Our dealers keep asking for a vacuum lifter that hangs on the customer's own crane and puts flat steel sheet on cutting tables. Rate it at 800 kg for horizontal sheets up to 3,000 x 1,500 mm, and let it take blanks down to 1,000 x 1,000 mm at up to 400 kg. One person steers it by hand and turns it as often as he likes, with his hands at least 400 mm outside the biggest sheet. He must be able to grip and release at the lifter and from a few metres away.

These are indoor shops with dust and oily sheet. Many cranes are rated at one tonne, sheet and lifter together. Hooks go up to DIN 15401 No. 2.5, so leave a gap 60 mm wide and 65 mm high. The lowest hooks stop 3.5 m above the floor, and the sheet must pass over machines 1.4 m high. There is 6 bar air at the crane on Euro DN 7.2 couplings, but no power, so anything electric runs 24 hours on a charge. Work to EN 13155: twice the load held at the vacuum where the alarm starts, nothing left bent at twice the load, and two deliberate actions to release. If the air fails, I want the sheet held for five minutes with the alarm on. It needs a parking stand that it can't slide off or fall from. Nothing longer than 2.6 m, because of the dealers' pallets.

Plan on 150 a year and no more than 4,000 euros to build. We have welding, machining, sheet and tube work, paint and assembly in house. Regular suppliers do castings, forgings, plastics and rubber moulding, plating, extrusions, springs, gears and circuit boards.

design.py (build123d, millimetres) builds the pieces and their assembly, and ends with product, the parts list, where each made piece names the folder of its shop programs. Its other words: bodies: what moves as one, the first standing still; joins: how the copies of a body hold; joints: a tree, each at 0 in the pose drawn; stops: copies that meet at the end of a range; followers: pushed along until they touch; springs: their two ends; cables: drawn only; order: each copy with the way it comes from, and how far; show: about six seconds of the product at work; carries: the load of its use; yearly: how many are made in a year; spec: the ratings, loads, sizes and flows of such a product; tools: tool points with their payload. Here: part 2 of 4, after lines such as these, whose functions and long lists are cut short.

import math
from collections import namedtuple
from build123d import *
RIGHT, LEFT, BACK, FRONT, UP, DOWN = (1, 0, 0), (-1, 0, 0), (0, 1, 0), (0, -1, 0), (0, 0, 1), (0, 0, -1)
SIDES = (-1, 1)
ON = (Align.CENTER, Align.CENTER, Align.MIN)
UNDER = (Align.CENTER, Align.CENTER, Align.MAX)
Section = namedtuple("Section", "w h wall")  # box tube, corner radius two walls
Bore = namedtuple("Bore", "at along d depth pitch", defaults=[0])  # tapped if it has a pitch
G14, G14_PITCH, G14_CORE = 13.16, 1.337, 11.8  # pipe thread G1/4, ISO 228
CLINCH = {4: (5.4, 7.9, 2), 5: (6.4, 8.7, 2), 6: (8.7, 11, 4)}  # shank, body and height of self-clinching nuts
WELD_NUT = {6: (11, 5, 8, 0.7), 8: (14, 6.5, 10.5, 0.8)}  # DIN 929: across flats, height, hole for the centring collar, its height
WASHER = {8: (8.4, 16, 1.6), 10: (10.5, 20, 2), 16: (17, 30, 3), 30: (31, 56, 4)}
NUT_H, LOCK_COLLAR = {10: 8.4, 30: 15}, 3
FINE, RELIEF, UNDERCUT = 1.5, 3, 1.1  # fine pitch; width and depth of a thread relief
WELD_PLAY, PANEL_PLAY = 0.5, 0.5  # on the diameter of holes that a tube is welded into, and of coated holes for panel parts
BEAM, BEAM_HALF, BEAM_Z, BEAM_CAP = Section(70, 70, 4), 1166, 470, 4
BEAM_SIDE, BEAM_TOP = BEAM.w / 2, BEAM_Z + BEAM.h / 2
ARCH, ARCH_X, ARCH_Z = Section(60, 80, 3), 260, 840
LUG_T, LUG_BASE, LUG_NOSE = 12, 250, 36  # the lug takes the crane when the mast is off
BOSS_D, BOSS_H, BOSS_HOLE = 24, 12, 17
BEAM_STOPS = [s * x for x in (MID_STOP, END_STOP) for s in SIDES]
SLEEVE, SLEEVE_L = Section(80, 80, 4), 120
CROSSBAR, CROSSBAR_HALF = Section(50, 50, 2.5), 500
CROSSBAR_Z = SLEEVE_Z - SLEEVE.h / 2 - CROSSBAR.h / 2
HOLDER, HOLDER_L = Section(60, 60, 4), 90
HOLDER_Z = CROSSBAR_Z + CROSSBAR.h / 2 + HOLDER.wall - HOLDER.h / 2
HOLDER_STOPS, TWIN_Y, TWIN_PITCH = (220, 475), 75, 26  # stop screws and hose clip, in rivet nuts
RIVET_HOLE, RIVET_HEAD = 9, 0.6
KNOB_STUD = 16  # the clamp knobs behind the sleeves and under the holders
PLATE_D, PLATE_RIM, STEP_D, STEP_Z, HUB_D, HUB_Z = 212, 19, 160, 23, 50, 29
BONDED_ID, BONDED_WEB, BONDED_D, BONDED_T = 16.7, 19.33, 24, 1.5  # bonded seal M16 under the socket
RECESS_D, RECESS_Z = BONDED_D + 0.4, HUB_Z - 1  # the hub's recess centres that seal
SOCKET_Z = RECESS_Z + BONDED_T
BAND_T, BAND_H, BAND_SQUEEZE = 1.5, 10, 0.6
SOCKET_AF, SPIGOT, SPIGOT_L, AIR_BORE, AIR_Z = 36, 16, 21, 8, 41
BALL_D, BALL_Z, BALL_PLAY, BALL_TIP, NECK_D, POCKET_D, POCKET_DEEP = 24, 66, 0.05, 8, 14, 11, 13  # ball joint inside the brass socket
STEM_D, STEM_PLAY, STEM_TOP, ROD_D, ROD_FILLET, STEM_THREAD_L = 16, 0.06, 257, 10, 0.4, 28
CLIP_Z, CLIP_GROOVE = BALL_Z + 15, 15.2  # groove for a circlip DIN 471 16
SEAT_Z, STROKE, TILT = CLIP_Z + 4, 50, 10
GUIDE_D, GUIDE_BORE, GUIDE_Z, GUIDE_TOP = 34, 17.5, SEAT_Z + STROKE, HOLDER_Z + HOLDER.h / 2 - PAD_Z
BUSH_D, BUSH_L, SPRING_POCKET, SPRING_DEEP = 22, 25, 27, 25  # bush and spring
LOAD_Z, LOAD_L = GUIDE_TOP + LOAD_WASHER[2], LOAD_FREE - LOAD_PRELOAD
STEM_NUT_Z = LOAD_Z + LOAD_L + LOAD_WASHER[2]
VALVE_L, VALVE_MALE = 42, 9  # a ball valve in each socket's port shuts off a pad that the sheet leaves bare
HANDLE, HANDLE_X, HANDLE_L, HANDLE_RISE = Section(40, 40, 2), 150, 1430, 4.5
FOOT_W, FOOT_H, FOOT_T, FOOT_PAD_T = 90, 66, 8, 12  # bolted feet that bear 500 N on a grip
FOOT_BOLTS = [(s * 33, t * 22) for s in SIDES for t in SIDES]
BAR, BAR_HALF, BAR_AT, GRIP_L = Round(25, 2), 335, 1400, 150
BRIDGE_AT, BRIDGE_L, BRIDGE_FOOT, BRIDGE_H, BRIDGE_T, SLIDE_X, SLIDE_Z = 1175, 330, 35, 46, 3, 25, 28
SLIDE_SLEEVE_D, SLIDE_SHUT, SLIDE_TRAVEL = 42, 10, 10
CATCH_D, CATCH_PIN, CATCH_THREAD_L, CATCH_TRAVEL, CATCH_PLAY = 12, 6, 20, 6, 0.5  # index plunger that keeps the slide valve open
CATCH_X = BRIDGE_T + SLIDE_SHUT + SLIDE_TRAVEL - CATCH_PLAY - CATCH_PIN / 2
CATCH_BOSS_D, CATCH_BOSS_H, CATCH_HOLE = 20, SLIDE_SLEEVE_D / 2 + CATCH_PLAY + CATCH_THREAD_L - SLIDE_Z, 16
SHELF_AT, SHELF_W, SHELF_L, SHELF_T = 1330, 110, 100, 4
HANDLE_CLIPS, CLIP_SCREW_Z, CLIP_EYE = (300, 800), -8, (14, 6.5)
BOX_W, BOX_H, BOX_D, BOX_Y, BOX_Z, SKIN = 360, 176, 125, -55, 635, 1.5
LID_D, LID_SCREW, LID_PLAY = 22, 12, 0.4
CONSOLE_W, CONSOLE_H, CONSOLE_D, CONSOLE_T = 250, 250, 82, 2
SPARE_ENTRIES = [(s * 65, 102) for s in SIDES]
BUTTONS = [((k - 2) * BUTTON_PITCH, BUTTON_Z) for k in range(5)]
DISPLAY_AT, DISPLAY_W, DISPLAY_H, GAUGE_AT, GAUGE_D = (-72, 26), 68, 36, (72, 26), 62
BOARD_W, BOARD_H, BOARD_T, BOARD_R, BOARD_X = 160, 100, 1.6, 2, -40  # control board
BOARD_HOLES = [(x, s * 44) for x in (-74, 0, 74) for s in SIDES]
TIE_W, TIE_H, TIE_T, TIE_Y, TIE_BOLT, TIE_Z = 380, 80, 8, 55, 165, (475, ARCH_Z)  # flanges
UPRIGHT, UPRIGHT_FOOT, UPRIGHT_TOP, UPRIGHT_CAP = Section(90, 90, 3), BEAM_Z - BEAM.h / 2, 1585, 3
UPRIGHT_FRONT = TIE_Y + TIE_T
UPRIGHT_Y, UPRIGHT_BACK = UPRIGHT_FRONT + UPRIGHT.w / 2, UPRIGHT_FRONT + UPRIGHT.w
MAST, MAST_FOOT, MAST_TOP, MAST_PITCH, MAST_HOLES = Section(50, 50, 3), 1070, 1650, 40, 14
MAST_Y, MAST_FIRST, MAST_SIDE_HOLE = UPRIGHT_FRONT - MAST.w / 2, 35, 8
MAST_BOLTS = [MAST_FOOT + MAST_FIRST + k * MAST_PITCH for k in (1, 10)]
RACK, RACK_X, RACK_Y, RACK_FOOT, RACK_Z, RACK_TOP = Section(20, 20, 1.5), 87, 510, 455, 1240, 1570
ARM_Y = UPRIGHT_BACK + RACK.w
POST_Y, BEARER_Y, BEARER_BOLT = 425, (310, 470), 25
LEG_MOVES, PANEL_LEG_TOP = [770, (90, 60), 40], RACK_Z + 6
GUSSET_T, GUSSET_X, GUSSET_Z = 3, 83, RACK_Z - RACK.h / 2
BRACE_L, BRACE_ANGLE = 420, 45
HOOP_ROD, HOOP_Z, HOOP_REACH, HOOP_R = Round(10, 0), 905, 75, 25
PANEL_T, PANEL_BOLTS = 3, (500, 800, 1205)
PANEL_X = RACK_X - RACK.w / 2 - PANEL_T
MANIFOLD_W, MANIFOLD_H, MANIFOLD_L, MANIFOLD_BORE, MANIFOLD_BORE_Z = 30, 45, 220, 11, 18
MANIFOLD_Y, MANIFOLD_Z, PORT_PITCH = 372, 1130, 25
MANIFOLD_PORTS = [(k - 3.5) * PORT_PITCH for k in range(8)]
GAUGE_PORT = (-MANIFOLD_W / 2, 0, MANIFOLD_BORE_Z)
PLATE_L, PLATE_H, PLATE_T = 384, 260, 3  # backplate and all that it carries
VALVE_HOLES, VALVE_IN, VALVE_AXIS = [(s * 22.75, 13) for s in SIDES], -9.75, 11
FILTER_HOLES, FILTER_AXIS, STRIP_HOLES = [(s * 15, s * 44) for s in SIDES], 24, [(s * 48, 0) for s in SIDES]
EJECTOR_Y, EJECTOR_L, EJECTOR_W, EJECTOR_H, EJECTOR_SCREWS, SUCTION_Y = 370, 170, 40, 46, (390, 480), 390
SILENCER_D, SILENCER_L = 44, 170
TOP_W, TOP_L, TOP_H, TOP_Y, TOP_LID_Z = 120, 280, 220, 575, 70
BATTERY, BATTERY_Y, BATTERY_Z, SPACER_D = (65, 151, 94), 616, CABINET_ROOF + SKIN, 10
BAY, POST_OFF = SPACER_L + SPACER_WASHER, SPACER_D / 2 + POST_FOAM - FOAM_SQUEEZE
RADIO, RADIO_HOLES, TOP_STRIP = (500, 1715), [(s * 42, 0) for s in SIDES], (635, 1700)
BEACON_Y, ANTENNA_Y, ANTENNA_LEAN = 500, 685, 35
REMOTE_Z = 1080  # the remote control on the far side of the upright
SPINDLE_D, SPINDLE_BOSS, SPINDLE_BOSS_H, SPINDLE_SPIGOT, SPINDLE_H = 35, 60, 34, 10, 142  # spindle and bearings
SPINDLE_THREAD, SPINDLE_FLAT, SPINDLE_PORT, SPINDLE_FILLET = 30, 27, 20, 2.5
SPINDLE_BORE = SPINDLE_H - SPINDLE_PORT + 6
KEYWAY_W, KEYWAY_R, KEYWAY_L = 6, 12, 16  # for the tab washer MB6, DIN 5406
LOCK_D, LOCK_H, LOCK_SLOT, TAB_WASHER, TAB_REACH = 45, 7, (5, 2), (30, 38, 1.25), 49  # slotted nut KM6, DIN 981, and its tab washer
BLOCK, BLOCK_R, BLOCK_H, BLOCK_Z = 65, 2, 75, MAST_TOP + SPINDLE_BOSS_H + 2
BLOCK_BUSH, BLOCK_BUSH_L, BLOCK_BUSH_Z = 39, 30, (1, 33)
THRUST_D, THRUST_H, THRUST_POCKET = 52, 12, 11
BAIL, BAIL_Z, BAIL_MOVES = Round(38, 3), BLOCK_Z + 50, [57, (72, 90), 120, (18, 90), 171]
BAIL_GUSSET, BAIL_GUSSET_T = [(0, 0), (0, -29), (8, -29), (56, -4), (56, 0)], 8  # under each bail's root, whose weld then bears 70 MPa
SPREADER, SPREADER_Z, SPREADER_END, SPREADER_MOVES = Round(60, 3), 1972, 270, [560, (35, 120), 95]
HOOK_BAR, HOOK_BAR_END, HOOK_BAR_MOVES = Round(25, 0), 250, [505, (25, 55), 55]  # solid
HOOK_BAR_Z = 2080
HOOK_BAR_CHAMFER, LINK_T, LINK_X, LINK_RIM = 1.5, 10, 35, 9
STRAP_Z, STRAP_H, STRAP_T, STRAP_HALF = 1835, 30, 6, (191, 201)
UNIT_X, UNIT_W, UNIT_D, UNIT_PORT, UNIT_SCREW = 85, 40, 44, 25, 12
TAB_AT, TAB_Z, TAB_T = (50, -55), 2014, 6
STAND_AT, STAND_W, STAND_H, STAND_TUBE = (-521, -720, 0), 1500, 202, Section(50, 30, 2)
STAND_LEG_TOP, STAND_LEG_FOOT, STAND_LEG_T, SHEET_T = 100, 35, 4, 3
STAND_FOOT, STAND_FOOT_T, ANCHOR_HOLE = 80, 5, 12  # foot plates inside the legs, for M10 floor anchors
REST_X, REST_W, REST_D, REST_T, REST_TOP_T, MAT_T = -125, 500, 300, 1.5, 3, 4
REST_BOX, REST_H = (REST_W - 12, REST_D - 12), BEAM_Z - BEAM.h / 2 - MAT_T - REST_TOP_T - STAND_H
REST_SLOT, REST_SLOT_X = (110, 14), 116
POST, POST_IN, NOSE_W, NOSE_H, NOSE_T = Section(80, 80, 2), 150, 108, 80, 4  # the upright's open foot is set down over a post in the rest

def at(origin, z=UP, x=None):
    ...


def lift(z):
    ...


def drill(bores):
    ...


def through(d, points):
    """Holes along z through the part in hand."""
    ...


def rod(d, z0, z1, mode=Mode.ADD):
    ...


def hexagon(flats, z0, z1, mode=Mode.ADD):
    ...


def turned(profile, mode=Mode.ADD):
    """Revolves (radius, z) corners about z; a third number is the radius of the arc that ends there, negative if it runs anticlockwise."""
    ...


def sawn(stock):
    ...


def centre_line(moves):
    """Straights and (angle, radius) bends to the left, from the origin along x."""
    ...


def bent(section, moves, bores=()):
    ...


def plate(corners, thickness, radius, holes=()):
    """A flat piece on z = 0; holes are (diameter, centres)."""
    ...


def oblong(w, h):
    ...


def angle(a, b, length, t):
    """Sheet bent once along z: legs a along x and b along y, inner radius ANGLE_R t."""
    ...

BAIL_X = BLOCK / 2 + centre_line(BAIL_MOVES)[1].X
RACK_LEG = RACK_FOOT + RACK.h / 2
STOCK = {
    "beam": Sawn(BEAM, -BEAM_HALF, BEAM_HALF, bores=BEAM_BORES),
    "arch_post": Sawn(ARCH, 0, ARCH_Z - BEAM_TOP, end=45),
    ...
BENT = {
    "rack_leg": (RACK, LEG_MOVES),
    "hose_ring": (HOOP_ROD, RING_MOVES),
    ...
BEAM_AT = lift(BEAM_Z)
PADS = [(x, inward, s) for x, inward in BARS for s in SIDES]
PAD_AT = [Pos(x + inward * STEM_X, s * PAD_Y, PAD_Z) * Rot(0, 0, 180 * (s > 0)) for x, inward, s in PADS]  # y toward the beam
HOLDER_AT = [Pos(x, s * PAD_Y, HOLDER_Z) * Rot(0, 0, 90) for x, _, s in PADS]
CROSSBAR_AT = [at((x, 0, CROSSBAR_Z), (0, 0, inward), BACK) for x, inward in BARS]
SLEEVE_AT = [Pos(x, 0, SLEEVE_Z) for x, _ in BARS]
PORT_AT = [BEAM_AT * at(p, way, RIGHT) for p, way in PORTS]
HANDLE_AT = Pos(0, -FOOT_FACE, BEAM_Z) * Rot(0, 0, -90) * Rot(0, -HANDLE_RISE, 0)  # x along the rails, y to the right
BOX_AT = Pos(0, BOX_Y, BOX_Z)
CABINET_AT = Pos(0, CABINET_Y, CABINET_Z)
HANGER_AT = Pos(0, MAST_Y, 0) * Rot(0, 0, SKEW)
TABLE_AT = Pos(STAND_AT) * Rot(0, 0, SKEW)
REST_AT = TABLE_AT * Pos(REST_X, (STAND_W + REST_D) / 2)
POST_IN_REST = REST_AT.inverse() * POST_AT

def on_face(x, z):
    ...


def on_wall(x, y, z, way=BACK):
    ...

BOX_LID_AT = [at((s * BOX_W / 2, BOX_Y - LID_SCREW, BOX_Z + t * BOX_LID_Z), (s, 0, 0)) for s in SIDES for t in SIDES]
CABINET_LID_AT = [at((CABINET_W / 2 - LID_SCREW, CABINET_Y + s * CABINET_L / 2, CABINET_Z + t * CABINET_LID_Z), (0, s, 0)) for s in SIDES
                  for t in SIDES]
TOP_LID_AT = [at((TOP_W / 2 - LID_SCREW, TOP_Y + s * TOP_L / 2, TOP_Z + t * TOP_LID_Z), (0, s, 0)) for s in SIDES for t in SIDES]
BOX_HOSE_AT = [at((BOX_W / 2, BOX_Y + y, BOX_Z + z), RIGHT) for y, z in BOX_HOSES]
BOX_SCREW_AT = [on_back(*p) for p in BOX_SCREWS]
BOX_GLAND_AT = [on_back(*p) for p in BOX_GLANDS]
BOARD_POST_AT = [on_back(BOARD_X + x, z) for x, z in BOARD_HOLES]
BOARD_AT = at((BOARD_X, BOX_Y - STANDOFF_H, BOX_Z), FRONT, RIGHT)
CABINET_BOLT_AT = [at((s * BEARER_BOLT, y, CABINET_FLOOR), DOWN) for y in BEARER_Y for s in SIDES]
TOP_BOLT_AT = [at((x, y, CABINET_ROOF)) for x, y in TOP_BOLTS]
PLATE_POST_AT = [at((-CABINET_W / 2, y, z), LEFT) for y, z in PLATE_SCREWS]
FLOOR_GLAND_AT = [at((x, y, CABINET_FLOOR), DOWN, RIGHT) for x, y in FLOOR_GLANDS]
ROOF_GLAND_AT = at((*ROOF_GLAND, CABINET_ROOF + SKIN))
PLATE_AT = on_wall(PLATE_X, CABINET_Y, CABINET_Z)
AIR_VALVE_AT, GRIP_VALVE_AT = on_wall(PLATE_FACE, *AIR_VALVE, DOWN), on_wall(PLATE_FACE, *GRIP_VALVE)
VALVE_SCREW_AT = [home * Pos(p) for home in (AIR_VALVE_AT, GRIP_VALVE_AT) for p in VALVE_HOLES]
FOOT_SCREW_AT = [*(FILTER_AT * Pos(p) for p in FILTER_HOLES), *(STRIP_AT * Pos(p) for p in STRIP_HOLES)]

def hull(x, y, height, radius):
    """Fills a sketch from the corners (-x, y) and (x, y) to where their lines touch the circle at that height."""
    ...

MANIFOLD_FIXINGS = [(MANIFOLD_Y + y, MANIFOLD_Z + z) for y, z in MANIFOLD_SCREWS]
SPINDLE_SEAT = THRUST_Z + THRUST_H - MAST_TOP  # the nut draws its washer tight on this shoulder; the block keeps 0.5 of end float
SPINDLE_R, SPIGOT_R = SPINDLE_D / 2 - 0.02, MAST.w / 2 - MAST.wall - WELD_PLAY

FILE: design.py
def make_spindle():
    thread = SPINDLE_THREAD / 2
    with BuildPart() as spindle:
        turned([(0, -SPINDLE_SPIGOT), (SPIGOT_R - 1, -SPINDLE_SPIGOT), (SPIGOT_R, 1 - SPINDLE_SPIGOT), (SPIGOT_R, 0), (SPINDLE_BOSS / 2, 0),
                (SPINDLE_BOSS / 2, SPINDLE_BOSS_H - 1), (SPINDLE_BOSS / 2 - 1, SPINDLE_BOSS_H), (SPINDLE_R + SPINDLE_FILLET, SPINDLE_BOSS_H),
                (SPINDLE_R, SPINDLE_BOSS_H + SPINDLE_FILLET, SPINDLE_FILLET),
                (SPINDLE_R, SPINDLE_SEAT), (thread - UNDERCUT, SPINDLE_SEAT), (thread - UNDERCUT, SPINDLE_SEAT + RELIEF),
                (thread, SPINDLE_SEAT + RELIEF),
                (thread, SPINDLE_H - 1), (thread - 1, SPINDLE_H), (0, SPINDLE_H)])
        with Locations((0, SPINDLE_FLAT + 5, 0)):
            Box(SPINDLE_BOSS, 10, SPINDLE_BOSS_H, align=ON, mode=Mode.SUBTRACT)  # seat for the air fitting
        with BuildSketch(Plane.XZ.offset(-KEYWAY_R)), Locations((0, SPINDLE_H)):
            SlotOverall(2 * KEYWAY_L, KEYWAY_W, rotation=90)
        extrude(amount=-thread, mode=Mode.SUBTRACT)
        drill([Bore((0, 0, SPINDLE_H), DOWN, G14_CORE, SPINDLE_BORE), Bore((0, 0, SPINDLE_H), DOWN, G14, 11),
               Bore((0, SPINDLE_FLAT, SPINDLE_PORT), FRONT, G14_CORE, SPINDLE_FLAT), Bore((0, SPINDLE_FLAT, SPINDLE_PORT), FRONT, G14, 11)])
    return spindle.part


def make_swivel_block():
    with BuildPart() as block:
        with BuildSketch():
            RectangleRounded(BLOCK, BLOCK, BLOCK_R)
        extrude(amount=BLOCK_H)
        rod(BLOCK_BUSH, 0, BLOCK_H, Mode.SUBTRACT)  # H7
        rod(THRUST_D + 1, BLOCK_H - THRUST_POCKET, BLOCK_H, Mode.SUBTRACT)
        for end in (0, -1):
            chamfer(block.faces().sort_by(Axis.Z)[end].inner_wires()[0].edges(), 0.5)
    return block.part


def make_bail_gusset():
    return plate(BAIL_GUSSET, BAIL_GUSSET_T, 1.5)


def make_bail():
    return bent(*BENT["bail"])


def make_spreader():
    return bent(*BENT["spreader"])


def make_hook_bar():
    with BuildPart() as bar:
        add(bent(*BENT["hook_bar"]))
        chamfer(bar.faces().filter_by(GeomType.PLANE).edges(), HOOK_BAR_CHAMFER)
    return bar.part


def make_hook_link():
    rise, big, small = HOOK_BAR_Z - SPREADER_Z, SPREADER.d / 2 + LINK_RIM, HOOK_BAR.d / 2 + LINK_RIM
    turn = math.asin((big - small) / rise)
    with BuildPart() as link:
        with BuildSketch():
            Circle(big)
            with Locations((0, rise)):
                Circle(small)
            hull(big * math.cos(turn), big * math.sin(turn), rise, small)
        extrude(amount=LINK_T)
        through(SPREADER.d + 2 * WELD_PLAY, [(0, 0)])
        through(HOOK_BAR.d + WELD_PLAY, [(0, rise)])
    return link.part


def make_guard():
    return bent(*BENT["guard"])


UNIT_SCREWS = [(s * UNIT_X + t * UNIT_SCREW, 0) for s in SIDES for t in SIDES]


def make_unit_strap():
    low, high = STRAP_HALF
    return plate([(-low, -STRAP_H / 2), (low, -STRAP_H / 2), (high, STRAP_H / 2), (-high, STRAP_H / 2)], STRAP_T, 4, [(5.5, UNIT_SCREWS)])


def make_coupling_tab():
    reach = math.hypot(*TAB_AT)
    with BuildPart() as tab:
        with BuildSketch():
            with Locations((reach / 2, 0)):
                Rectangle(reach, 30)
            with Locations((reach, 0)):
                Circle(15)
                Circle((16 + PANEL_PLAY) / 2, mode=Mode.SUBTRACT)
            Circle(BAIL.d / 2, mode=Mode.SUBTRACT)
        extrude(amount=TAB_T)
    return tab.part


# ---------------------------------------------------------------- parking stand
def make_stand_rail():
    return sawn(STOCK["stand_rail"])


def make_stand_slat():
    return sawn(STOCK["stand_slat"])


def make_rest_side():
    return sawn(STOCK["rest_side"])


def make_rest_back():
    return sawn(STOCK["rest_back"])


def make_stand_leg():
    height = STAND_H - STAND_TUBE.w
    with BuildPart() as leg:
        add(angle(STAND_LEG_TOP, STAND_LEG_TOP, height, STAND_LEG_T))
        for side in (Plane.XZ, Plane.YZ):
            with BuildSketch(side):
                Polygon((STAND_LEG_FOOT, 0), (STAND_LEG_TOP, 0), (STAND_LEG_TOP, height - 8), (STAND_LEG_TOP - 25, height - 30), align=None)
            extrude(amount=STAND_LEG_T, both=True, mode=Mode.SUBTRACT)
    return leg.part


def make_stand_foot():
    """It lies on the floor in the leg's corner, and its cut corner clears the leg's bend."""
    near, far, cut = STAND_LEG_T, STAND_LEG_T + STAND_FOOT, STAND_LEG_T + 8
    middle = (near + far) / 2
    return plate([(cut, near), (far, near), (far, far), (near, far), (near, cut)], STAND_FOOT_T, 2, [(ANCHOR_HOLE, [(middle, middle)])])


def make_rest_slat():
    return sawn(STOCK["rest_slat"])


def make_rest_post():
    return sawn(STOCK["rest_post"])


def make_post_nose():
    """It stands across the post's corners, and leads the upright on."""
    return plate([(-NOSE_W / 2, 0), (NOSE_W / 2, 0), (NOSE_W / 2, 5), (8, NOSE_H), (-8, NOSE_H), (-NOSE_W / 2, 5)], NOSE_T, 1)


def make_rest_wall():
    with BuildPart() as wall:
        add(angle(REST_BOX[0], REST_BOX[1] - REST_T, REST_H, REST_T))
        with BuildSketch(Plane.XZ), Locations(*[(REST_BOX[0] / 2 + s * REST_SLOT_X, REST_H / 2) for s in SIDES]):
            SlotOverall(*REST_SLOT)
        extrude(amount=-REST_T, mode=Mode.SUBTRACT)
    return wall.part


def round_post(w, h, thickness, radius, play, aside=0):
    """A flat piece on the rest, with a hole for the post."""
    with BuildPart() as part:
        add(plate(oblong(w, h), thickness, radius))
        with BuildSketch(), Locations(POST_IN_REST * Pos(0, aside)):
            RectangleRounded(POST.w + play, POST.h + play, 2 * POST.wall)
        extrude(amount=thickness, mode=Mode.SUBTRACT)
    return part.part


def make_rest_top():
    return round_post(*REST_BOX, REST_TOP_T, 4, WELD_PLAY, WELD_PLAY / 2)  # the post lies against one side of its hole


def make_rest_mat():
    return round_post(REST_W - 40, REST_D - 16, MAT_T, 10, 2)


def make_sheet():
    return plate(oblong(STAND_W, STAND_W), SHEET_T, 3)


# ---------------------------------------------------------------- standard parts
HEX_FLATS = {8: 13, 10: 16, 16: 24, 30: 46}


def shank(d, length):
    turned([(0, 0), (0, -length), (d / 2 - 0.5, -length), (d / 2, 0.5 - length), (d / 2, 0)])


def crowned(flats, z0, z1):
    """Hexagon with its corners turned off at both faces."""
    cut, r = 0.06 * flats, flats / math.sqrt(3) + 0.01
    with BuildPart() as part:
        hexagon(flats, z0, z1)
        turned([(0, z0), (flats / 2 - 0.01, z0), (r, z0 + cut), (r, z1 - cut), (flats / 2 - 0.01, z1), (0, z1)], Mode.INTERSECT)
    return part.part


def hex_bolt(d, length):
    with BuildPart() as bolt:
        add(crowned(HEX_FLATS[d], 0, {8: 5.3, 10: 6.4, 16: 10}[d]))
        shank(d, length)
    return bolt.part


def cap_screw(d, length):
    head, key = {4: (7, 3), 5: (8.5, 4), 6: (10, 5), 8: (13, 6)}[d]
    with BuildPart() as screw:
        rod(head, 0, d)
        chamfer(screw.edges().sort_by(Axis.Z)[-1], d / 10)
        shank(d, length)
        hexagon(key, 0.45 * d, d, Mode.SUBTRACT)
    return screw.part


def button_screw(d, length):
    head, key = {3: (5.7, 2), 4: (7.6, 2.5), 5: (9.5, 3), 6: (10.5, 4)}[d]
    with BuildPart() as screw:
        turned([(0, 0), (head / 2, 0), (head / 2, 0.1 * d), (0.4 * d, 0.55 * d, -d), (0, 0.55 * d)])
        shank(d, length)
        hexagon(key, 0.2 * d, d, Mode.SUBTRACT)
    return screw.part


def make_tapping_screw():
    with BuildPart() as screw:
        turned([(0, -13), (0.5, -13), (2.4, -9.2), (2.4, 0), (4.55, 0), (4.55, 2.3), (3, 4, -2.5), (0, 4)])
        hexagon(3, 2, 4, Mode.SUBTRACT)
    return screw.part


def nut(d, height, flats=None, collar=0):
    with BuildPart() as part:
        add(crowned(flats or HEX_FLATS[d], 0, height))
        if collar:
            rod(0.9 * HEX_FLATS[d], height, height + collar)
        through(d, [(0, 0)])
    return part.part


def weld_nut(d):
    flats, height, hole, collar = WELD_NUT[d]
    with BuildPart() as part:
        add(crowned(flats, 0, height))
        rod(hole - 0.1, -collar, 0)
        through(d, [(0, 0)])
    return part.part


def make_slotted_nut():
    with BuildPart() as part:
        turned([(SPINDLE_THREAD / 2, 0), (TAB_WASHER[1] / 2, 0), (LOCK_D / 2, 2), (LOCK_D / 2, LOCK_H), (SPINDLE_THREAD / 2, LOCK_H)])
        with PolarLocations(LOCK_D / 2, 4):
            Box(2 * LOCK_SLOT[1], LOCK_SLOT[0], LOCK_H, align=ON, mode=Mode.SUBTRACT)
    return part.part


def make_tab_washer():
    """The inner tab lies in the spindle's keyway, and one outer tab is bent up into a slot of the nut."""
    bore, d, t = TAB_WASHER
    width, floor = LOCK_SLOT[0] - 0.6, LOCK_D / 2 - LOCK_SLOT[1]
    with BuildPart() as washer:
        with BuildSketch():
            Circle(d / 2)
            with PolarLocations(TAB_REACH / 2, 12, 360 / 13, 360 * 12 / 13):
                Rectangle(TAB_REACH - d, width, align=(Align.MAX, Align.CENTER))
            Rectangle(floor + t, width, align=(Align.MIN, Align.CENTER))
            Circle(bore / 2 + 0.1, mode=Mode.SUBTRACT)
            with Locations((0, KEYWAY_R + 0.5)):
                Rectangle(KEYWAY_W - 1, 4, align=(Align.CENTER, Align.MIN))
        extrude(amount=t)
        with Locations((floor, 0, 0)):
            Box(t, width, LOCK_H - 1, align=(Align.MIN, Align.CENTER, Align.MIN))
    return washer.part


def make_catch():
    with BuildPart() as body:
        rod(CATCH_D, -CATCH_THREAD_L, 0)
        chamfer(body.edges().group_by(Axis.Z)[0], 0.9)
        hexagon(14, 0, 7)
        through(CATCH_PIN + 0.06, [(0, 0)])
    return body.part


def make_catch_pin():
    with BuildPart() as pin:
        rod(CATCH_PIN, -CATCH_THREAD_L - CATCH_TRAVEL, 8)
        chamfer(pin.edges().group_by(Axis.Z)[0], 0.5)
        turned([(0, 7.3), (7.75, 7.3), (11.75, 20.5, 14), (11.6, 25.5, -4.5), (0, 31.3, -16)])  # knob
    return pin.part


def ring(bore, d, height):
    with BuildPart() as part:
        rod(d, 0, height)
        through(bore, [(0, 0)])
    return part.part


def clinch_nut(d):
    neck, body, height = CLINCH[d]
    with BuildPart() as part:
        rod(body, 0, height)
        rod(neck, -0.9, 0)
        through(d, [(0, 0)])
    return part.part


def make_rivet_nut():
    with BuildPart() as part:
        rod(9.9, 0, RIVET_HEAD)
        rod(RIVET_HOLE - 0.1, -13.9, 0)
        chamfer(part.faces().sort_by(Axis.Z)[0].edges(), 0.4)
        with Locations((0, 0, -7.25)), PolarLocations((RIVET_HOLE - 0.1) / 2, 24):
            Box(0.3, 0.534, 13.3, mode=Mode.SUBTRACT)  # knurl
        through(6, [(0, 0)])
        rod(7.2, -7.4, RIVET_HEAD, Mode.SUBTRACT)  # the neck folds behind the wall; drawn before it is set
    return part.part


def make_bonded_lip():
    r, web, lip = BONDED_ID / 2, BONDED_WEB / 2 - 0.01, 0.22
    near, far = r + (web - r) / 4, r + (web - r) / 2
    with BuildPart() as part:
        turned([(r, 0.3 * BONDED_T), (near, -lip), (far, -lip), (web, 0), (web, BONDED_T), (far, BONDED_T + lip), (near, BONDED_T + lip),
                (r, 0.7 * BONDED_T)])
    return part.part


def make_stud():
    with BuildPart() as stud:
        rod(5, 0, 12)
    return stud.part


def make_circlip():
    with BuildPart() as clip:
        with BuildSketch():
            with Locations((0, 0.44)):
                Circle(9.36)
            with Locations((0, -8)):
                RectangleRounded(10, 5.4, 1.2)
            Circle(CLIP_GROOVE / 2, mode=Mode.SUBTRACT)
            Rectangle(3.3, 15, align=(Align.CENTER, Align.MAX), mode=Mode.SUBTRACT)
        extrude(amount=1)
        through(1.7, [(s * 3.35, -8.9) for s in SIDES])
    return clip.part


def star_knob(d, thread, height, hub):
    with BuildPart() as knob:
        with BuildSketch(Plane.XY.offset(height / 2)) as star:
            Circle(d / 2)
            with PolarLocations(0.56 * d, 7):
                Circle(0.15 * d, mode=Mode.SUBTRACT)
            fillet(star.vertices(), 0.06 * d)
        extrude(amount=height / 2)
        chamfer(knob.faces().sort_by(Axis.Z)[-1].edges(), 1.2)
        rod(hub, 0, height / 2)
        shank(thread, KNOB_STUD)
    return knob.part


def tube_plug(section, deep, head=5):
    def layer(inset, z0, z1, mode=Mode.ADD):
        with BuildSketch(Plane.XY.offset(z0)) as outline:
            if isinstance(section, Section):
                RectangleRounded(section.w - 2 * inset, section.h - 2 * inset, max(2 * section.wall - inset, 0.5))
            else:
                Circle(section.d / 2 - inset)
        extrude(outline.sketch, amount=z1 - z0, mode=mode)

    with BuildPart() as plug:
        layer(0, 0, head)
        fillet(plug.faces().sort_by(Axis.Z)[-1].edges(), 0.4 * head)
        layer(section.wall + 1.2, -deep, 0)
        for k in (1, 2, 3):
            layer(section.wall - 0.04, -0.3 * deep * k, 0.9 - 0.3 * deep * k)  # ribs, drawn as the tube has squeezed them
        layer(section.wall + 2.8, -deep, 0, Mode.SUBTRACT)
    return plug.part


def make_grip():
    with BuildPart() as grip:
        rod(BAR.d + 8, -GRIP_L, 5)
        fillet(grip.edges().filter_by(GeomType.CIRCLE), 3)
        rod(BAR.d - 1, -GRIP_L, 0, Mode.SUBTRACT)  # stretched over the bar
    return grip.part


def grommet(hole, bore, panel=SKIN):
    with BuildPart() as part:
        turned([(bore / 2, -panel - 2.5), (hole / 2 - 0.5, -panel - 2.5), (hole / 2 + 0.9, -panel), (hole / 2, -panel), (hole / 2, 0),
                (hole / 2 + 2.5, 0),
                (hole / 2 + 0.5, 2, -2), (bore / 2, 2)])
    return part.part


def make_gland():
    with BuildPart() as gland:
        hexagon(19, 0, 5.5)
        rod(16, -9, 9)
        hexagon(19, 9, 17)
        turned([(0, 17), (9.3, 17), (6, 23, -8), (0, 23)])
        through(8.2, [(0, 0)])
    return gland.part


def make_twin_clip():
    with BuildPart() as clip:
        with BuildSketch(Plane.XZ):
            RectangleRounded(TWIN_PITCH + 16, 15, 4, align=(Align.CENTER, Align.MIN))
            with Locations(*[(s * TWIN_PITCH / 2, 7.5) for s in SIDES]):
                Circle(5.2, mode=Mode.SUBTRACT)
        extrude(amount=8, both=True)
        through(6.6, [(0, 0)])
    return clip.part


def make_p_clip():
    with BuildPart() as clip:
        with BuildSketch(Plane.YZ):
            with Locations(CLIP_EYE):
                Circle(CLIP_EYE[1])
            with Locations((4, 1.2)):
                Rectangle(20, 2.4)
            with Locations(CLIP_EYE):
                Circle(5.2, mode=Mode.SUBTRACT)
        extrude(amount=6, both=True)
        through(5.3, [(0, 0)])
    return clip.part


THRUST_BALL, THRUST_PITCH = 6.35, (SPINDLE_D + THRUST_D) / 4


def thrust_washer(bore, d):
    with BuildPart() as washer:
        add(ring(bore, d, (THRUST_H - 0.55 * THRUST_BALL) / 2))
        fillet(washer.edges().filter_by(GeomType.CIRCLE).group_by(Axis.Z)[0], 0.6)
        with Locations((0, 0, THRUST_H / 2 + 0.02 * THRUST_BALL - 0.02)):
            Torus(THRUST_PITCH, 0.52 * THRUST_BALL, mode=Mode.SUBTRACT)
    return washer.part


def make_thrust_balls():
    with BuildPart() as balls:
        Cylinder(THRUST_PITCH + 0.58 * THRUST_BALL, 0.35 * THRUST_BALL)
        Cylinder(THRUST_PITCH - 0.58 * THRUST_BALL, THRUST_H, mode=Mode.SUBTRACT)
        with PolarLocations(THRUST_PITCH, 19):
            Sphere(THRUST_BALL / 2)
    return balls.part


# ---------------------------------------------------------------- bought air parts
FITTING_L, ELBOW = 24, {10: (18, 16.5, 27), 6: (12.8, 14.5, 21)}  # elbows by hose: body, height of the axis, reach


def make_fitting():
    with BuildPart() as fitting:
        hexagon(17, 0, 5.5)
        rod(16.8, 0, FITTING_L - 3)
        rod(14, FITTING_L - 3, FITTING_L)
        shank(G14, 7)
        rod(10.2, 3, FITTING_L, Mode.SUBTRACT)
        through(7.5, [(0, 0)])
    return fitting.part


def elbow_body(hose, foot):
    body, height, reach = ELBOW[hose]
    rod(body, foot, height + body / 2 + 1)
    with Locations(at((0, 0, height), RIGHT)):
        Cylinder(body / 2 - 0.5, reach - 3, align=ON)
        Cylinder(hose / 2 + 1.5, reach, align=ON)
    drill([Bore((reach, 0, height), LEFT, hose + 0.2, reach - 6), Bore((reach, 0, height), LEFT, 0.7 * hose, reach + 2),
           Bore((0, 0, -7), UP, 0.65 * hose, height + 7)])


def elbow(hose):
    with BuildPart() as part:
        hexagon(16, 0, 5.5)
        shank(G14, 7)
        elbow_body(hose, 5.5)
    return part.part


AIR_TEE_L = 42


def make_air_tee():
    """An elbow whose body runs on along z to a second mouth."""
    with BuildPart() as tee:
        add(elbow(10))
        rod(ELBOW[10][0], 24, AIR_TEE_L)
        rod(10.2, AIR_TEE_L - 15, AIR_TEE_L, Mode.SUBTRACT)
        rod(7, 16, AIR_TEE_L, Mode.SUBTRACT)
    return tee.part


def make_air_switch():
    with BuildPart() as switch:
        rod(10, -17, 0)  # plug-in stem
        rod(24, 0, 30)
        rod(10, 30, 38)
    return switch.part


def make_union_stud():
    with BuildPart() as stud:
        hexagon(19, 0, 10)
        shank(G14, 7)
        through(6.5, [(0, 0)])
    return stud.part


def make_union_head():
    with BuildPart() as head:
        elbow_body(10, 4)
    return head.part


def make_drain_plug():
    with BuildPart() as plug:
        rod(18, 0, 3)
        shank(G14, 12)
        hexagon(6, -4, 3, Mode.SUBTRACT)
    return plug.part


CHECK_H = 32


def make_check_valve():
    with BuildPart() as valve:
        hexagon(19, 0, CHECK_H)
        shank(G14, 8)
        rod(G14, CHECK_H - 10, CHECK_H, Mode.SUBTRACT)
        through(7, [(0, 0)])
    return valve.part


def make_ball_valve():
    """The bore is z, the male end up, the stem toward x."""
    half = VALVE_L / 2
    with BuildPart() as body:
        rod(19, -half, half - VALVE_MALE)
        hexagon(20, -half, 11 - half)
        hexagon(20, half - VALVE_MALE - 5, half - VALVE_MALE)
        rod(G14, 0, half)
        with Locations(at((0, 0, 0), RIGHT)):
            Cylinder(5, 16.7, align=ON)
            Cylinder(2.6, 20, align=ON, mode=Mode.SUBTRACT)
        through(8, [(0, 0)])
        rod(G14, -half, 9 - half, Mode.SUBTRACT)
        Sphere(5.75, mode=Mode.SUBTRACT)
    return body.part


def make_valve_handle():
    with BuildPart() as handle:
        Sphere(5.6)
        with Locations(at((0, 0, 0), RIGHT)):
            Cylinder(2.5, 18, align=ON)
        through(8, [(0, 0)])
        with BuildSketch(Plane.YZ.offset(17)):
            Circle(5)
            SlotOverall(24, 5.5, rotation=90)
        extrude(amount=10)
    return handle.part


def make_pad_switch():
    with BuildPart() as switch:
        hexagon(19, 0, 8)
        rod(24, 8, 42)
        rod(10, 42, 50)
        shank(G14, 8)
    return switch.part


def make_solenoid_body():
    with BuildPart() as body:
        Box(54.5, 35, 22, align=ON)
        with Locations(at((-VALVE_IN, -17.5, VALVE_AXIS), FRONT)):
            Cone(4.5, 3.5, 12, align=ON)  # sintered filter on the vent
        drill([Bore((0, 17.5, VALVE_AXIS), FRONT, G14, 10), Bore((VALVE_IN, -17.5, VALVE_AXIS), BACK, G14, 10),
               Bore((0, 17.5, VALVE_AXIS), FRONT, 7, 20), Bore((VALVE_IN, -17.5, VALVE_AXIS), BACK, 7, 20),
               Bore((VALVE_IN - 4, 0, VALVE_AXIS), RIGHT, 8, 18)])
        through(4.3, VALVE_HOLES)
    return body.part


COIL_LEAD = (56, -42, VALVE_AXIS)


def make_solenoid_coil():
    with BuildPart() as coil:
        with Locations((27.25, 0, 0)):
            Box(14, 24, 22, align=(Align.MIN, Align.CENTER, Align.MIN))
            with Locations((14, 0, 0)):
                Box(29, 29, 22, align=(Align.MIN, Align.CENTER, Align.MIN))
        with Locations((COIL_LEAD[0], COIL_LEAD[1], 1)):
            Box(21, 28, 20, align=(Align.CENTER, Align.MIN, Align.MIN))  # keyed plug, form B
    return coil.part


FILTER_HALF = 55


def make_filter_head():
    with BuildPart() as head:
        with BuildSketch():
            RectangleRounded(42, 2 * FILTER_HALF - 10, 4)
        extrude(amount=4)
        through(4.5, FILTER_HOLES)
        for s in SIDES:
            with Locations(at((0, s * 22, FILTER_AXIS), (0, s, 0))):
                Cylinder(21, 10, align=ON)
                Cylinder(8.5, FILTER_HALF - 22, align=ON)
        drill(Bore((0, s * FILTER_HALF, FILTER_AXIS), (0, -s, 0), 10.2, FILTER_HALF) for s in SIDES)
    return head.part


def make_ejector():
    with BuildPart() as ejector:
        with BuildSketch(Plane.XZ):
            RectangleRounded(EJECTOR_W, EJECTOR_H, 9, align=(Align.CENTER, Align.MIN))
        extrude(amount=-EJECTOR_L)
        chamfer(ejector.faces().filter_by(Axis.Y).edges(), 2)
        axis = EJECTOR_H / 2
        drill([Bore((0, EJECTOR_L, axis), FRONT, G14, 10), Bore((0, 0, axis), BACK, 4, EJECTOR_L), Bore((0, 0, axis), BACK, 20.96, 12),
               Bore((0, SUCTION_Y - EJECTOR_Y, EJECTOR_H), DOWN, G14, 10), Bore((0, SUCTION_Y - EJECTOR_Y, EJECTOR_H), DOWN, 7, axis)])
        drill(Bore((0, y - EJECTOR_Y, 0), UP, 5, 12) for y in EJECTOR_SCREWS)
    return ejector.part


def make_silencer():
    with BuildPart() as silencer:
        rod(SILENCER_D, 0, SILENCER_L)
        fillet(silencer.edges().filter_by(GeomType.CIRCLE), 7)
        rod(20.96, -10, 0)
        through(12, [(0, 0)])
    return silencer.part


SLIDE_FRONT, SLIDE_REAR = 85, 28


def make_slide_valve():
    with BuildPart() as valve:
        hexagon(24, 0, 10)
        rod(20, -14, 66)
        hexagon(24, 58, 68)
        rod(17, -SLIDE_REAR, SLIDE_FRONT)
        through(10.2, [(0, 0)])
    return valve.part


def make_slide_sleeve():
    with BuildPart() as sleeve:
        r = SLIDE_SLEEVE_D / 2
        turned([(10.1, 0), (r - 1, 0), (r, 1), (r, 8), (r - 3, 12), (r - 3, 26), (r, 30), (r, 37), (r - 1, 38), (10.1, 38)])
    return sleeve.part


def air_unit(gauge):
    """Body of a modular air unit: its back on y = 0, ports along x."""
    with BuildPart() as body:
        with Locations((0, -UNIT_D / 2, -10)):
            Box(UNIT_W, UNIT_D, 55, align=ON)
        chamfer(body.edges().filter_by(Axis.X), 3)
        drill([Bore((0, -UNIT_D / 2, 45), DOWN, 16, 8)])
        if gauge:
            drill([Bore((0, -UNIT_D / 2, -10), UP, 28, 4)])
            with Locations(at((0, -UNIT_D, UNIT_PORT), FRONT)):
                Cylinder(17, 12, align=ON)
        drill(Bore((s * UNIT_W / 2, -UNIT_D / 2, UNIT_PORT), (-s, 0, 0), d, deep) for s in SIDES for d, deep in ((G14, 10), (8, UNIT_W / 2)))
        drill(Bore((s * UNIT_SCREW, 0, 0), FRONT, 5, 12) for s in SIDES)
    return body.part


def make_unit_knob():
    with BuildPart() as knob:
        rod(28, 0, 26)
        rod(16, -8, 0)
        chamfer(knob.edges().sort_by(Axis.Z)[-1], 2)
        with PolarLocations(15, 10), Locations((0, 0, 10)):
            Cylinder(2.2, 30, align=ON, mode=Mode.SUBTRACT)
    return knob.part


def make_regulator_bowl():
    with BuildPart() as bowl:
        turned([(0, -55), (4, -55), (4, -48), (16, -34, -16), (16, 0), (14, 0), (14, 4), (12, 4), (12, 0), (13.5, -2), (13.5, -33), (0, -45)])
    return bowl.part


def make_coupling():
    with BuildPart() as coupling:
        hexagon(19, 0, 7)
        turned([(0, -28), (8, -28), (8, 0), (6, 7), (6, 16), (4.7, 17), (4.7, 20), (6, 21), (6, 23), (5, 25), (5, 30), (0, 30)])  # plug, Euro profile DN 7.2
        through(7.2, [(0, 0)])
        rod(10.2, -28, -10, Mode.SUBTRACT)
    return coupling.part


# ---------------------------------------------------------------- bought electrical parts
BLOCK_DEEP, BUTTON_TRAVEL = 52, 4


def make_bezel():
    with BuildPart() as bezel:
        rod(29.5, 0, 11)
        chamfer(bezel.edges().sort_by(Axis.Z)[-1], 2.2)
        rod(22, -18, 0)
        rod(22.8, 1, 11, Mode.SUBTRACT)
    return bezel.part


def make_contact_block():
    with BuildPart() as block:
        rod(28, -20, -SKIN)
        with Locations((0, 0, -20)):
            Box(29, 38, BLOCK_DEEP - 20, align=UNDER)
        rod(22, -19, 0, Mode.SUBTRACT)
        drill(Bore((s * 8, t * 13, -BLOCK_DEEP), UP, 6, 3) for s in SIDES for t in SIDES)  # terminal screws
    return block.part


def button_cap(low, high, d=22.5):
    with BuildPart() as cap:
        rod(d, low, high)
        fillet(cap.edges().sort_by(Axis.Z)[-1], 1.5)
    return cap.part


def make_mushroom():
    with BuildPart() as head:
        turned([(0, 5), (11.25, 5), (11.25, 17), (15, 17), (15, 26), (8, 31, -12), (0, 31)])
    return head.part


def make_display():
    with BuildPart() as display:
        with BuildSketch():
            RectangleRounded(DISPLAY_W + 8, DISPLAY_H + 8, 3)
        extrude(amount=5)
        with BuildSketch():
            RectangleRounded(DISPLAY_W, DISPLAY_H, 1)
        extrude(amount=-40)
        with Locations((0, 4, 5)):
            Box(DISPLAY_W - 8, 22, 2, mode=Mode.SUBTRACT)
        with Locations((0, -14, 5)), GridLocations(18, 0, 3, 1):
            Box(11, 5, 2)
        drill([Bore((18, 0, -40), UP, 6.2, 14)])
    return display.part


def make_display_clamp():
    with BuildPart() as clamp:
        Box(DISPLAY_W + 8, DISPLAY_H + 8, 10, align=UNDER)
        Box(DISPLAY_W, DISPLAY_H, 30, mode=Mode.SUBTRACT)
    return clamp.part


GAUGE_ELBOW = -44


def make_gauge():
    with BuildPart() as gauge:
        turned([(0, -28), (GAUGE_D / 2, -28), (GAUGE_D / 2, 0), (36, 0), (36, 4), (33, 7), (25, 7), (25, 1), (0, 1)])
        rod(14, GAUGE_ELBOW - 8, -28)
        with Locations(at((0, 0, GAUGE_ELBOW), RIGHT)):  # push-in elbow
            Cylinder(6.4, 20, align=ON)
            Cylinder(3.1, 20, align=ON, mode=Mode.SUBTRACT)
    return gauge.part


def make_gauge_dial():
    with BuildPart() as dial:
        rod(50, 1, 2)
        through(2, [(0, 0)])
        with Locations((0, 0, 2)), PolarLocations(21, 11, -45, 270, endpoint=True):
            Box(5, 1, 0.6, mode=Mode.SUBTRACT)
    return dial.part


def make_gauge_pointer():
    with BuildPart() as pointer:
        with BuildSketch(Plane.XY.offset(2)):
            Circle(3)
            Polygon((-1.5, -6), (1.5, -6), (0.3, 20), (-0.3, 20), align=None, rotation=50)
        extrude(amount=1)
        rod(2, 1, 2)
    return pointer.part


def make_terminal_strip():
    with BuildPart() as strip:
        Box(106, 18, 4, align=ON)
        Box(84, 18, 15, align=ON)
        through(4.5, STRIP_HOLES)
        with Locations((0, 0, 15)), GridLocations(8, 8, 10, 2):
            Cylinder(2.2, 6, mode=Mode.SUBTRACT)
    return strip.part


BATTERY_TABS = [(s * 20, 14 - BATTERY[1] / 2, BATTERY[2] + 6) for s in SIDES]


def make_battery():
    with BuildPart() as battery:
        Box(*BATTERY, align=ON)
        fillet(battery.edges(), 2)
        with Locations(*BATTERY_TABS):
            Box(6.3, 0.8, 6, align=UNDER)  # Faston 250
    return battery.part


def make_radio():
    with BuildPart() as radio:
        Box(96, 30, 4, align=ON)
        Box(72, 56, 28, align=ON)
        chamfer(radio.faces().sort_by(Axis.Z)[-1].edges(), 2)
        through(4.5, RADIO_HOLES)
    return radio.part


def panel_part(thread, head, height, deep):
    """A round part for one hole: head in front, thread and terminals behind."""
    with BuildPart() as part:
        rod(head, 0, height)
        fillet(part.edges().sort_by(Axis.Z)[-1], min(height / 3, head / 4))
        rod(thread, -10, 0)
        rod(thread - 2, -deep, -10)
    return part.part

def make_antenna():
    with BuildPart() as antenna:
        add(panel_part(12, 20, 16, 14))
        with Locations(Pos(0, 0, 10) * Rot(ANTENNA_LEAN, 0, 0)):
            Cone(6.5, 5, 140, align=ON)
    return antenna.part


def make_remote_magnet():
    with BuildPart() as magnet:
        rod(30, 0, 5)
    return magnet.part


def make_remote():
    with BuildPart() as remote:
        with BuildSketch():
            RectangleRounded(58, 150, 14)
        extrude(amount=26)
        fillet(remote.faces().sort_by(Axis.Z)[-1].edges(), 4)
        with Locations((0, 10, 26)), GridLocations(24, 30, 2, 3):
            Cylinder(8, 5)
        rod(30, 0, 5, Mode.SUBTRACT)
    return remote.part


# ---------------------------------------------------------------- where every copy stands; its z is the way it comes from
def behind(places, depth=SKIN):
    """The far face of a wall, looking away from it."""
    return [p * at((0, 0, -depth), DOWN, RIGHT) for p in places]


def raised(places, height):
    return [p * lift(height) for p in places]


def bent_end(place, moves):
    path = centre_line(moves)[0]
    return place * at(path @ 1, path % 1, UP)


def hung(place):
    return HANGER_AT * place


SPINDLE_AT = Pos(0, MAST_Y, MAST_TOP)
SPINDLE_NUT_Z = SPINDLE_SEAT + WASHER[SPINDLE_THREAD][2]
TAB_WASHER_Z = SPINDLE_NUT_Z + NUT_H[SPINDLE_THREAD]
FLANGE_BOLT_AT = [at((s * TIE_BOLT, UPRIGHT_FRONT, z), BACK) for z in TIE_Z for s in SIDES]
FOOT_AT = [at((s * HANDLE_X, -BEAM_SIDE, BEAM_Z), FRONT, RIGHT) for s in SIDES]
FOOT_BOLT_AT = [p * Pos(x, y, FOOT_PAD_T + FOOT_T) for p in FOOT_AT for x, y in FOOT_BOLTS]
MAST_BOLT_AT = [at((0, MAST_Y - MAST.w / 2, z), FRONT) for z in MAST_BOLTS]
MAST_NUT_AT = behind(MAST_BOLT_AT, MAST.w + UPRIGHT.w)
STOP_AT = [at((x, BEAM_SIDE, BEAM_Z), BACK) for x in BEAM_STOPS]
TWIN_AT = [p * at((TWIN_Y, -CROSSBAR.w / 2, 0), FRONT, RIGHT) for p in CROSSBAR_AT]
HOLDER_STOP_AT = [p * at((s * y, -CROSSBAR.w / 2, 0), FRONT) for p in CROSSBAR_AT for s in SIDES for y in HOLDER_STOPS]
CLIP_AT = [HANDLE_AT * at((x, s * (HANDLE_X - HANDLE.w / 2), CLIP_SCREW_Z), (0, -s, 0), (s, 0, 0)) for s in SIDES for x in HANDLE_CLIPS]
SLIDE_AT = HANDLE_AT * at((BRIDGE_AT + BRIDGE_T, -SLIDE_X, HANDLE.h / 2 + SLIDE_Z), RIGHT, BACK)
CATCH_BOSS_AT = HANDLE_AT * at((BRIDGE_AT + CATCH_X, -SLIDE_X, HANDLE.h / 2), DOWN, RIGHT)
CATCH_AT = CATCH_BOSS_AT * lift(CATCH_BOSS_H)
BRACE_WAY = (0, math.cos(math.radians(BRACE_ANGLE)), math.sin(math.radians(BRACE_ANGLE)))
BRACE_AT = [at((s * (GUSSET_X + CROSSBAR.w / 2), UPRIGHT_FRONT, ARCH_Z), (0, -BRACE_WAY[2], BRACE_WAY[1]), BRACE_WAY) for s in SIDES]
LEG_AT = at((-RACK_X, RACK_Y, RACK_LEG), LEFT, UP)
MANIFOLD_AT = Pos(PANEL_X - MANIFOLD_W / 2, MANIFOLD_Y, MANIFOLD_Z)
MANIFOLD_END = [MANIFOLD_AT * at((0, s * MANIFOLD_L / 2, MANIFOLD_BORE_Z), (0, s, 0), LEFT) for s in SIDES]
VALVE_AT = [p * at((0, (SOCKET_AF + VALVE_L) / 2 - VALVE_MALE, AIR_Z), FRONT, (-inward * s, 0, 0))  # handles away from the holder
            for p, (_, inward, s) in zip(PAD_AT, PADS)]
PANEL_BOLT_AT = [at((PANEL_X, RACK_Y, z), LEFT) for z in PANEL_BOLTS]
EJECTOR_AT = Pos(-RACK_X, EJECTOR_Y, RACK_TOP + RACK.h / 2)
SOLENOID_AT = [AIR_VALVE_AT, GRIP_VALVE_AT]
AIR_TEE_AT = AIR_VALVE_AT * at((VALVE_IN, -17.5, VALVE_AXIS), FRONT, UP)  # its branch points away from the backplate
BATTERY_AT = Pos((BAY - TOP_W) / 2 + SKIN, BATTERY_Y, BATTERY_Z)
BATTERY_BAR_AT = on_wall(BAY - TOP_W / 2 + SKIN, BATTERY_Y, BATTERY_Z)
REMOTE_AT = on_wall(UPRIGHT.w / 2, UPRIGHT_Y, REMOTE_Z)
LID_AT = BOX_LID_AT + CABINET_LID_AT + TOP_LID_AT
GLAND_AT = [*BOX_GLAND_AT, *FLOOR_GLAND_AT, ROOF_GLAND_AT]
PANEL_AT = [on_face(*p) for p in BUTTONS]  # release, release, grip, alarm lamp, stop
DISPLAY_FACE, GAUGE_FACE = on_face(*DISPLAY_AT), on_face(*GAUGE_AT)
UNIT_AT = [hung(Pos(s * UNIT_X, BAIL.d / 2, STRAP_Z)) for s in SIDES]  # filter-regulator, shut-off valve
SPREADER_AT = hung(at((SPREADER_END, WELD_PLAY, SPREADER_Z), FRONT, LEFT))  # both lie against one side of their holes
HOOK_BAR_AT = hung(at((HOOK_BAR_END, WELD_PLAY / 2, HOOK_BAR_Z), FRONT, LEFT))
GUARD_Z = STRAP_Z - STRAP_H / 2
COUPLING_AT = hung(Pos(BAIL_X + TAB_AT[0], TAB_AT[1], TAB_Z + TAB_T))
UNION_AT = hung(at((0, 0, MAST_TOP + SPINDLE_H + 6), UP, FRONT))
STAND_Z, LEG_INSET = STAND_H - STAND_TUBE.w / 2, 2 * STAND_TUBE.wall
STAND_LEG_AT = [*(TABLE_AT * Rot(0, 0, 90 * k) * Pos(LEG_INSET - STAND_W / 2, LEG_INSET - STAND_W / 2) for k in range(4)),
                *(REST_AT * Pos(s * (REST_W / 2 - LEG_INSET), REST_D / 2 - LEG_INSET) * Rot(0, 0, 225 - 45 * s) for s in SIDES)]
AT = {
    # beam and arch
    "Beam": [BEAM_AT],
    "Beam cap": [at((s * BEAM_HALF, 0, BEAM_Z), (s, 0, 0), BACK) for s in SIDES],
    "Arch post": [at((s * ARCH_X, 0, BEAM_TOP), (s, 0, 0), UP) for s in SIDES],
    "Arch head": [lift(ARCH_Z)],
    "Lug": [at((0, LUG_T / 2, ARCH_Z + ARCH.h / 2), FRONT, RIGHT)],
    "Beam pad": [at((s * TIE_BOLT, BEAM_SIDE, TIE_Z[0]), BACK) for s in SIDES],
    "Arch pad": [at((s * TIE_BOLT, ARCH.w / 2, TIE_Z[1]), BACK) for s in SIDES],
    "Port boss": PORT_AT,
    "Handle pad": FOOT_AT,
    "Console": [BOX_AT],
    "Stop insert": STOP_AT,
    "Beam stop": STOP_AT,
    "Check valve": raised(PORT_AT[:1], BOSS_H),
    "Inlet fitting": raised(PORT_AT[:1], BOSS_H + CHECK_H),
    "Outlet elbow": [PORT_AT[1] * at((0, 0, BOSS_H), UP, FRONT)],
    "Display elbow": [PORT_AT[2] * at((0, 0, BOSS_H), UP, FRONT)],
    "Drain ring": raised(PORT_AT[3:], BOSS_H),
    "Drain plug": raised(PORT_AT[3:], BOSS_H + 1.5),
    # crossbars
    "Sleeve": SLEEVE_AT,
    "Crossbar": CROSSBAR_AT,
    "Sleeve nut": [p * at((0, SLEEVE.w / 2, 0), BACK) for p in SLEEVE_AT],
    "Sleeve knob": [p * at((0, BEAM_SIDE + KNOB_STUD, 0), BACK) for p in SLEEVE_AT],
    "Crossbar plug": [p * at((s * CROSSBAR_HALF, 0, 0), (s, 0, 0), BACK) for p in CROSSBAR_AT for s in SIDES],
    "Stop nut": HOLDER_STOP_AT,
    "Holder stop": raised(HOLDER_STOP_AT, RIVET_HEAD),
    "Clip nut": TWIN_AT,
    "Twin clip": raised(TWIN_AT, RIVET_HEAD),
    "Twin clip screw": raised(TWIN_AT, RIVET_HEAD + 15),
    # pad units
    "Holder": HOLDER_AT,
    "Holder nut": [p * at((0, 0, -HOLDER.h / 2), DOWN) for p in HOLDER_AT],
    "Holder knob": [p * at((0, 0, CROSSBAR_Z - HOLDER_Z - CROSSBAR.h / 2 - KNOB_STUD), DOWN) for p in HOLDER_AT],
    "Stem guide": raised(PAD_AT, GUIDE_Z),
    "Stem bush": raised(PAD_AT, GUIDE_TOP - BUSH_L),
    "Stem": raised(PAD_AT, BALL_Z),
    "Circlip": raised(PAD_AT, CLIP_Z),
    "Spring seat": raised(PAD_AT, CLIP_Z + 1),
    "Spring": raised(PAD_AT, SEAT_Z),
    "Stem washer": raised(PAD_AT, GUIDE_TOP),
    "Load spring": raised(PAD_AT, LOAD_Z),
    "Spring sleeve": [p * at((0, 0, LOAD_Z), BACK, UP) for p in PAD_AT],
    "Spring washer": raised(PAD_AT, LOAD_Z + LOAD_L),
    "Stem nut": raised(PAD_AT, STEM_NUT_Z),
    "Stem lock nut": raised(PAD_AT, STEM_NUT_Z + NUT_H[ROD_D]),
    "Ball cap": raised(PAD_AT, BALL_Z),
    "Ball socket": raised(PAD_AT, SOCKET_Z),
    "Socket seal": raised(PAD_AT, RECESS_Z), "Socket seal lip": raised(PAD_AT, RECESS_Z),
    "Pad plate": PAD_AT,
    "Seal": PAD_AT,
    "Seal band": raised(PAD_AT, PLATE_RIM - BAND_H),
    "Ball valve": VALVE_AT,
    "Valve handle": VALVE_AT,
    "Pad fitting": behind(VALVE_AT, VALVE_L / 2),
    # guide handle
    "Handle foot": raised(FOOT_AT, FOOT_PAD_T),
    "Left rail": [HANDLE_AT * Pos(0, -HANDLE_X)],
    "Right rail": [HANDLE_AT * Pos(0, HANDLE_X)],
    "Handle bar": [HANDLE_AT * at((BAR_AT, 0, -WELD_PLAY / 2), UP, BACK)],
    "Valve bridge": [HANDLE_AT * at((BRIDGE_AT, BRIDGE_L / 2, HANDLE.h / 2), FRONT, RIGHT)],
    "Pendant shelf": [HANDLE_AT * Pos(SHELF_AT, (HANDLE.w + SHELF_W) / 2 - HANDLE_X, 10)],
    "Rail plug": [HANDLE_AT * at((HANDLE_L, s * HANDLE_X, 0), RIGHT, BACK) for s in SIDES],
    "Grip": [HANDLE_AT * at((BAR_AT, s * BAR_HALF, -WELD_PLAY / 2), (0, s, 0)) for s in SIDES],
    "Foot washer": FOOT_BOLT_AT,
    "Foot bolt": raised(FOOT_BOLT_AT, WASHER[8][2]),
    "Hose clip": CLIP_AT,
    "Hose clip screw": raised(CLIP_AT, 2.4),
    "Slide valve": [SLIDE_AT],
    "Slide valve sleeve": raised([SLIDE_AT], SLIDE_SHUT + SLIDE_TRAVEL),
    "Slide valve nut": behind([SLIDE_AT], BRIDGE_T),
    "Catch boss": [CATCH_BOSS_AT],
    "Catch": [CATCH_AT], "Catch pin": [CATCH_AT],
    # control box
    "Box back": [BOX_AT],
    "Box cover": [BOX_AT],
    "Console nut": raised(BOX_SCREW_AT, CONSOLE_T),
    "Box screw": behind(BOX_SCREW_AT),
    "Blind grommet": [at((x, BOX_Y, BOX_Z + z), FRONT) for x, z in SPARE_ENTRIES],
    "Lid nut": behind(LID_AT, 2 * SKIN + LID_PLAY),
    "Lid screw": LID_AT,
    "Gland": GLAND_AT,
    "Gland nut": behind(GLAND_AT[:-1]) + behind(GLAND_AT[-1:], 2 * SKIN),
    "Board post": behind(BOARD_POST_AT, 0),
    "Board": [BOARD_AT],
    "Board screw": [BOARD_AT * Pos(x, y, BOARD_T) for x, y in BOARD_HOLES],
    "Release bezel": PANEL_AT[:2], "Release button": PANEL_AT[:2], "Release contact": PANEL_AT[:2],
    "Grip bezel": PANEL_AT[2:3], "Grip button": PANEL_AT[2:3], "Grip contact": PANEL_AT[2:3],
    "Alarm bezel": PANEL_AT[3:4], "Alarm lens": PANEL_AT[3:4], "Alarm lamp": PANEL_AT[3:4],
    "Stop bezel": PANEL_AT[4:], "Stop button": PANEL_AT[4:], "Stop contact": PANEL_AT[4:],
    "Display": [DISPLAY_FACE],
    "Display clamp": raised([DISPLAY_FACE], -SKIN),
    "Gauge": [GAUGE_FACE], "Gauge dial": [GAUGE_FACE], "Gauge pointer": [GAUGE_FACE],
    "Gauge clamp": behind([GAUGE_FACE]),
    "Gauge grommet": BOX_HOSE_AT,
    # upright and rack
    "Flange": [at((0, UPRIGHT_FRONT, z), FRONT, RIGHT) for z in TIE_Z],
    "Upright": [at((0, UPRIGHT_Y, UPRIGHT_FOOT), LEFT, UP)],
    "Upright cap": [Pos(0, UPRIGHT_Y, UPRIGHT_TOP)],
    "Flange washer": FLANGE_BOLT_AT,
    "Flange bolt": raised(FLANGE_BOLT_AT, WASHER[16][2]),
    "Brace": BRACE_AT,
    "Brace plug": [p * at((BRACE_L, 0, 0), RIGHT, BACK) for p in BRACE_AT],
    "Gusset": [on_wall(x, 0, GUSSET_Z) for x in (-GUSSET_X, GUSSET_X - GUSSET_T)],
    "Rack tie": [Pos(0, UPRIGHT_BACK + RACK.w / 2, RACK_Z)],
    "Top tie": [Pos(0, UPRIGHT_BACK + RACK.w / 2, RACK_TOP)],
    "Rack arm": [at((s * RACK_X, ARM_Y, RACK_Z), UP, BACK) for s in SIDES],
    "Ejector arm": [at((-RACK_X, ARM_Y, RACK_TOP), UP, BACK)],
    "Rack post": [at((-RACK_X, POST_Y, RACK_Z + RACK.h / 2), LEFT, UP)],
    "Rack foot": [at((s * RACK_X, UPRIGHT_FRONT, RACK_FOOT), UP, BACK) for s in SIDES],
    "Rack leg": [LEG_AT],
    "Panel leg": [at((RACK_X, RACK_Y, RACK_LEG), LEFT, UP)],
    "Bearer": [Pos(0, y, RACK_Z) for y in BEARER_Y],
    "Hose ring": [at((-RACK_X, RACK_Y - RACK.w / 2, HOOP_Z), UP, FRONT)],
    "Rack plug": [bent_end(LEG_AT, LEG_MOVES), at((RACK_X, RACK_Y, PANEL_LEG_TOP), UP, RIGHT),
                  at((-RACK_X, EJECTOR_Y + EJECTOR_L, RACK_TOP), BACK, RIGHT),
                  *(at((s * RACK_X, RACK_Y + RACK.w, RACK_FOOT), BACK, RIGHT) for s in SIDES),
                  *(at((x, UPRIGHT_BACK + RACK.w / 2, z), (math.copysign(1, x), 0, 0), BACK)
                    for name, z in (("rack_tie", RACK_Z), ("top_tie", RACK_TOP)) for x in STOCK[name][1:3])],
    # valve panel
    "Valve panel": [on_wall(PANEL_X, 0, 0)],
    "Panel bolt": behind(PANEL_BOLT_AT, PANEL_T + RACK.wall),
    "Panel nut": PANEL_BOLT_AT,
    "Manifold": [MANIFOLD_AT],
    "Manifold screw": [on_wall(PANEL_X + PANEL_T, y, z) for y, z in MANIFOLD_FIXINGS],
    "Manifold elbow": MANIFOLD_END[:1],
    "Pad switch": MANIFOLD_END[1:],
    "Gauge elbow": [MANIFOLD_AT * at(GAUGE_PORT, LEFT, DOWN)],
    "Valve fitting": [MANIFOLD_AT * at((0, y, 0), DOWN, BACK) for y in MANIFOLD_PORTS],
    # air cabinet and ejector
    "Cabinet": [CABINET_AT],
    "Cabinet lid": [CABINET_AT],
    "Floor nut": behind(CABINET_BOLT_AT),
    "Cabinet bolt": raised(CABINET_BOLT_AT, RACK.wall),
    "Roof nut": behind(TOP_BOLT_AT),
    "Plate post": behind(PLATE_POST_AT, 0),
    "Backplate": [PLATE_AT],
    "Backplate nut": behind(VALVE_SCREW_AT + FOOT_SCREW_AT, PLATE_T),
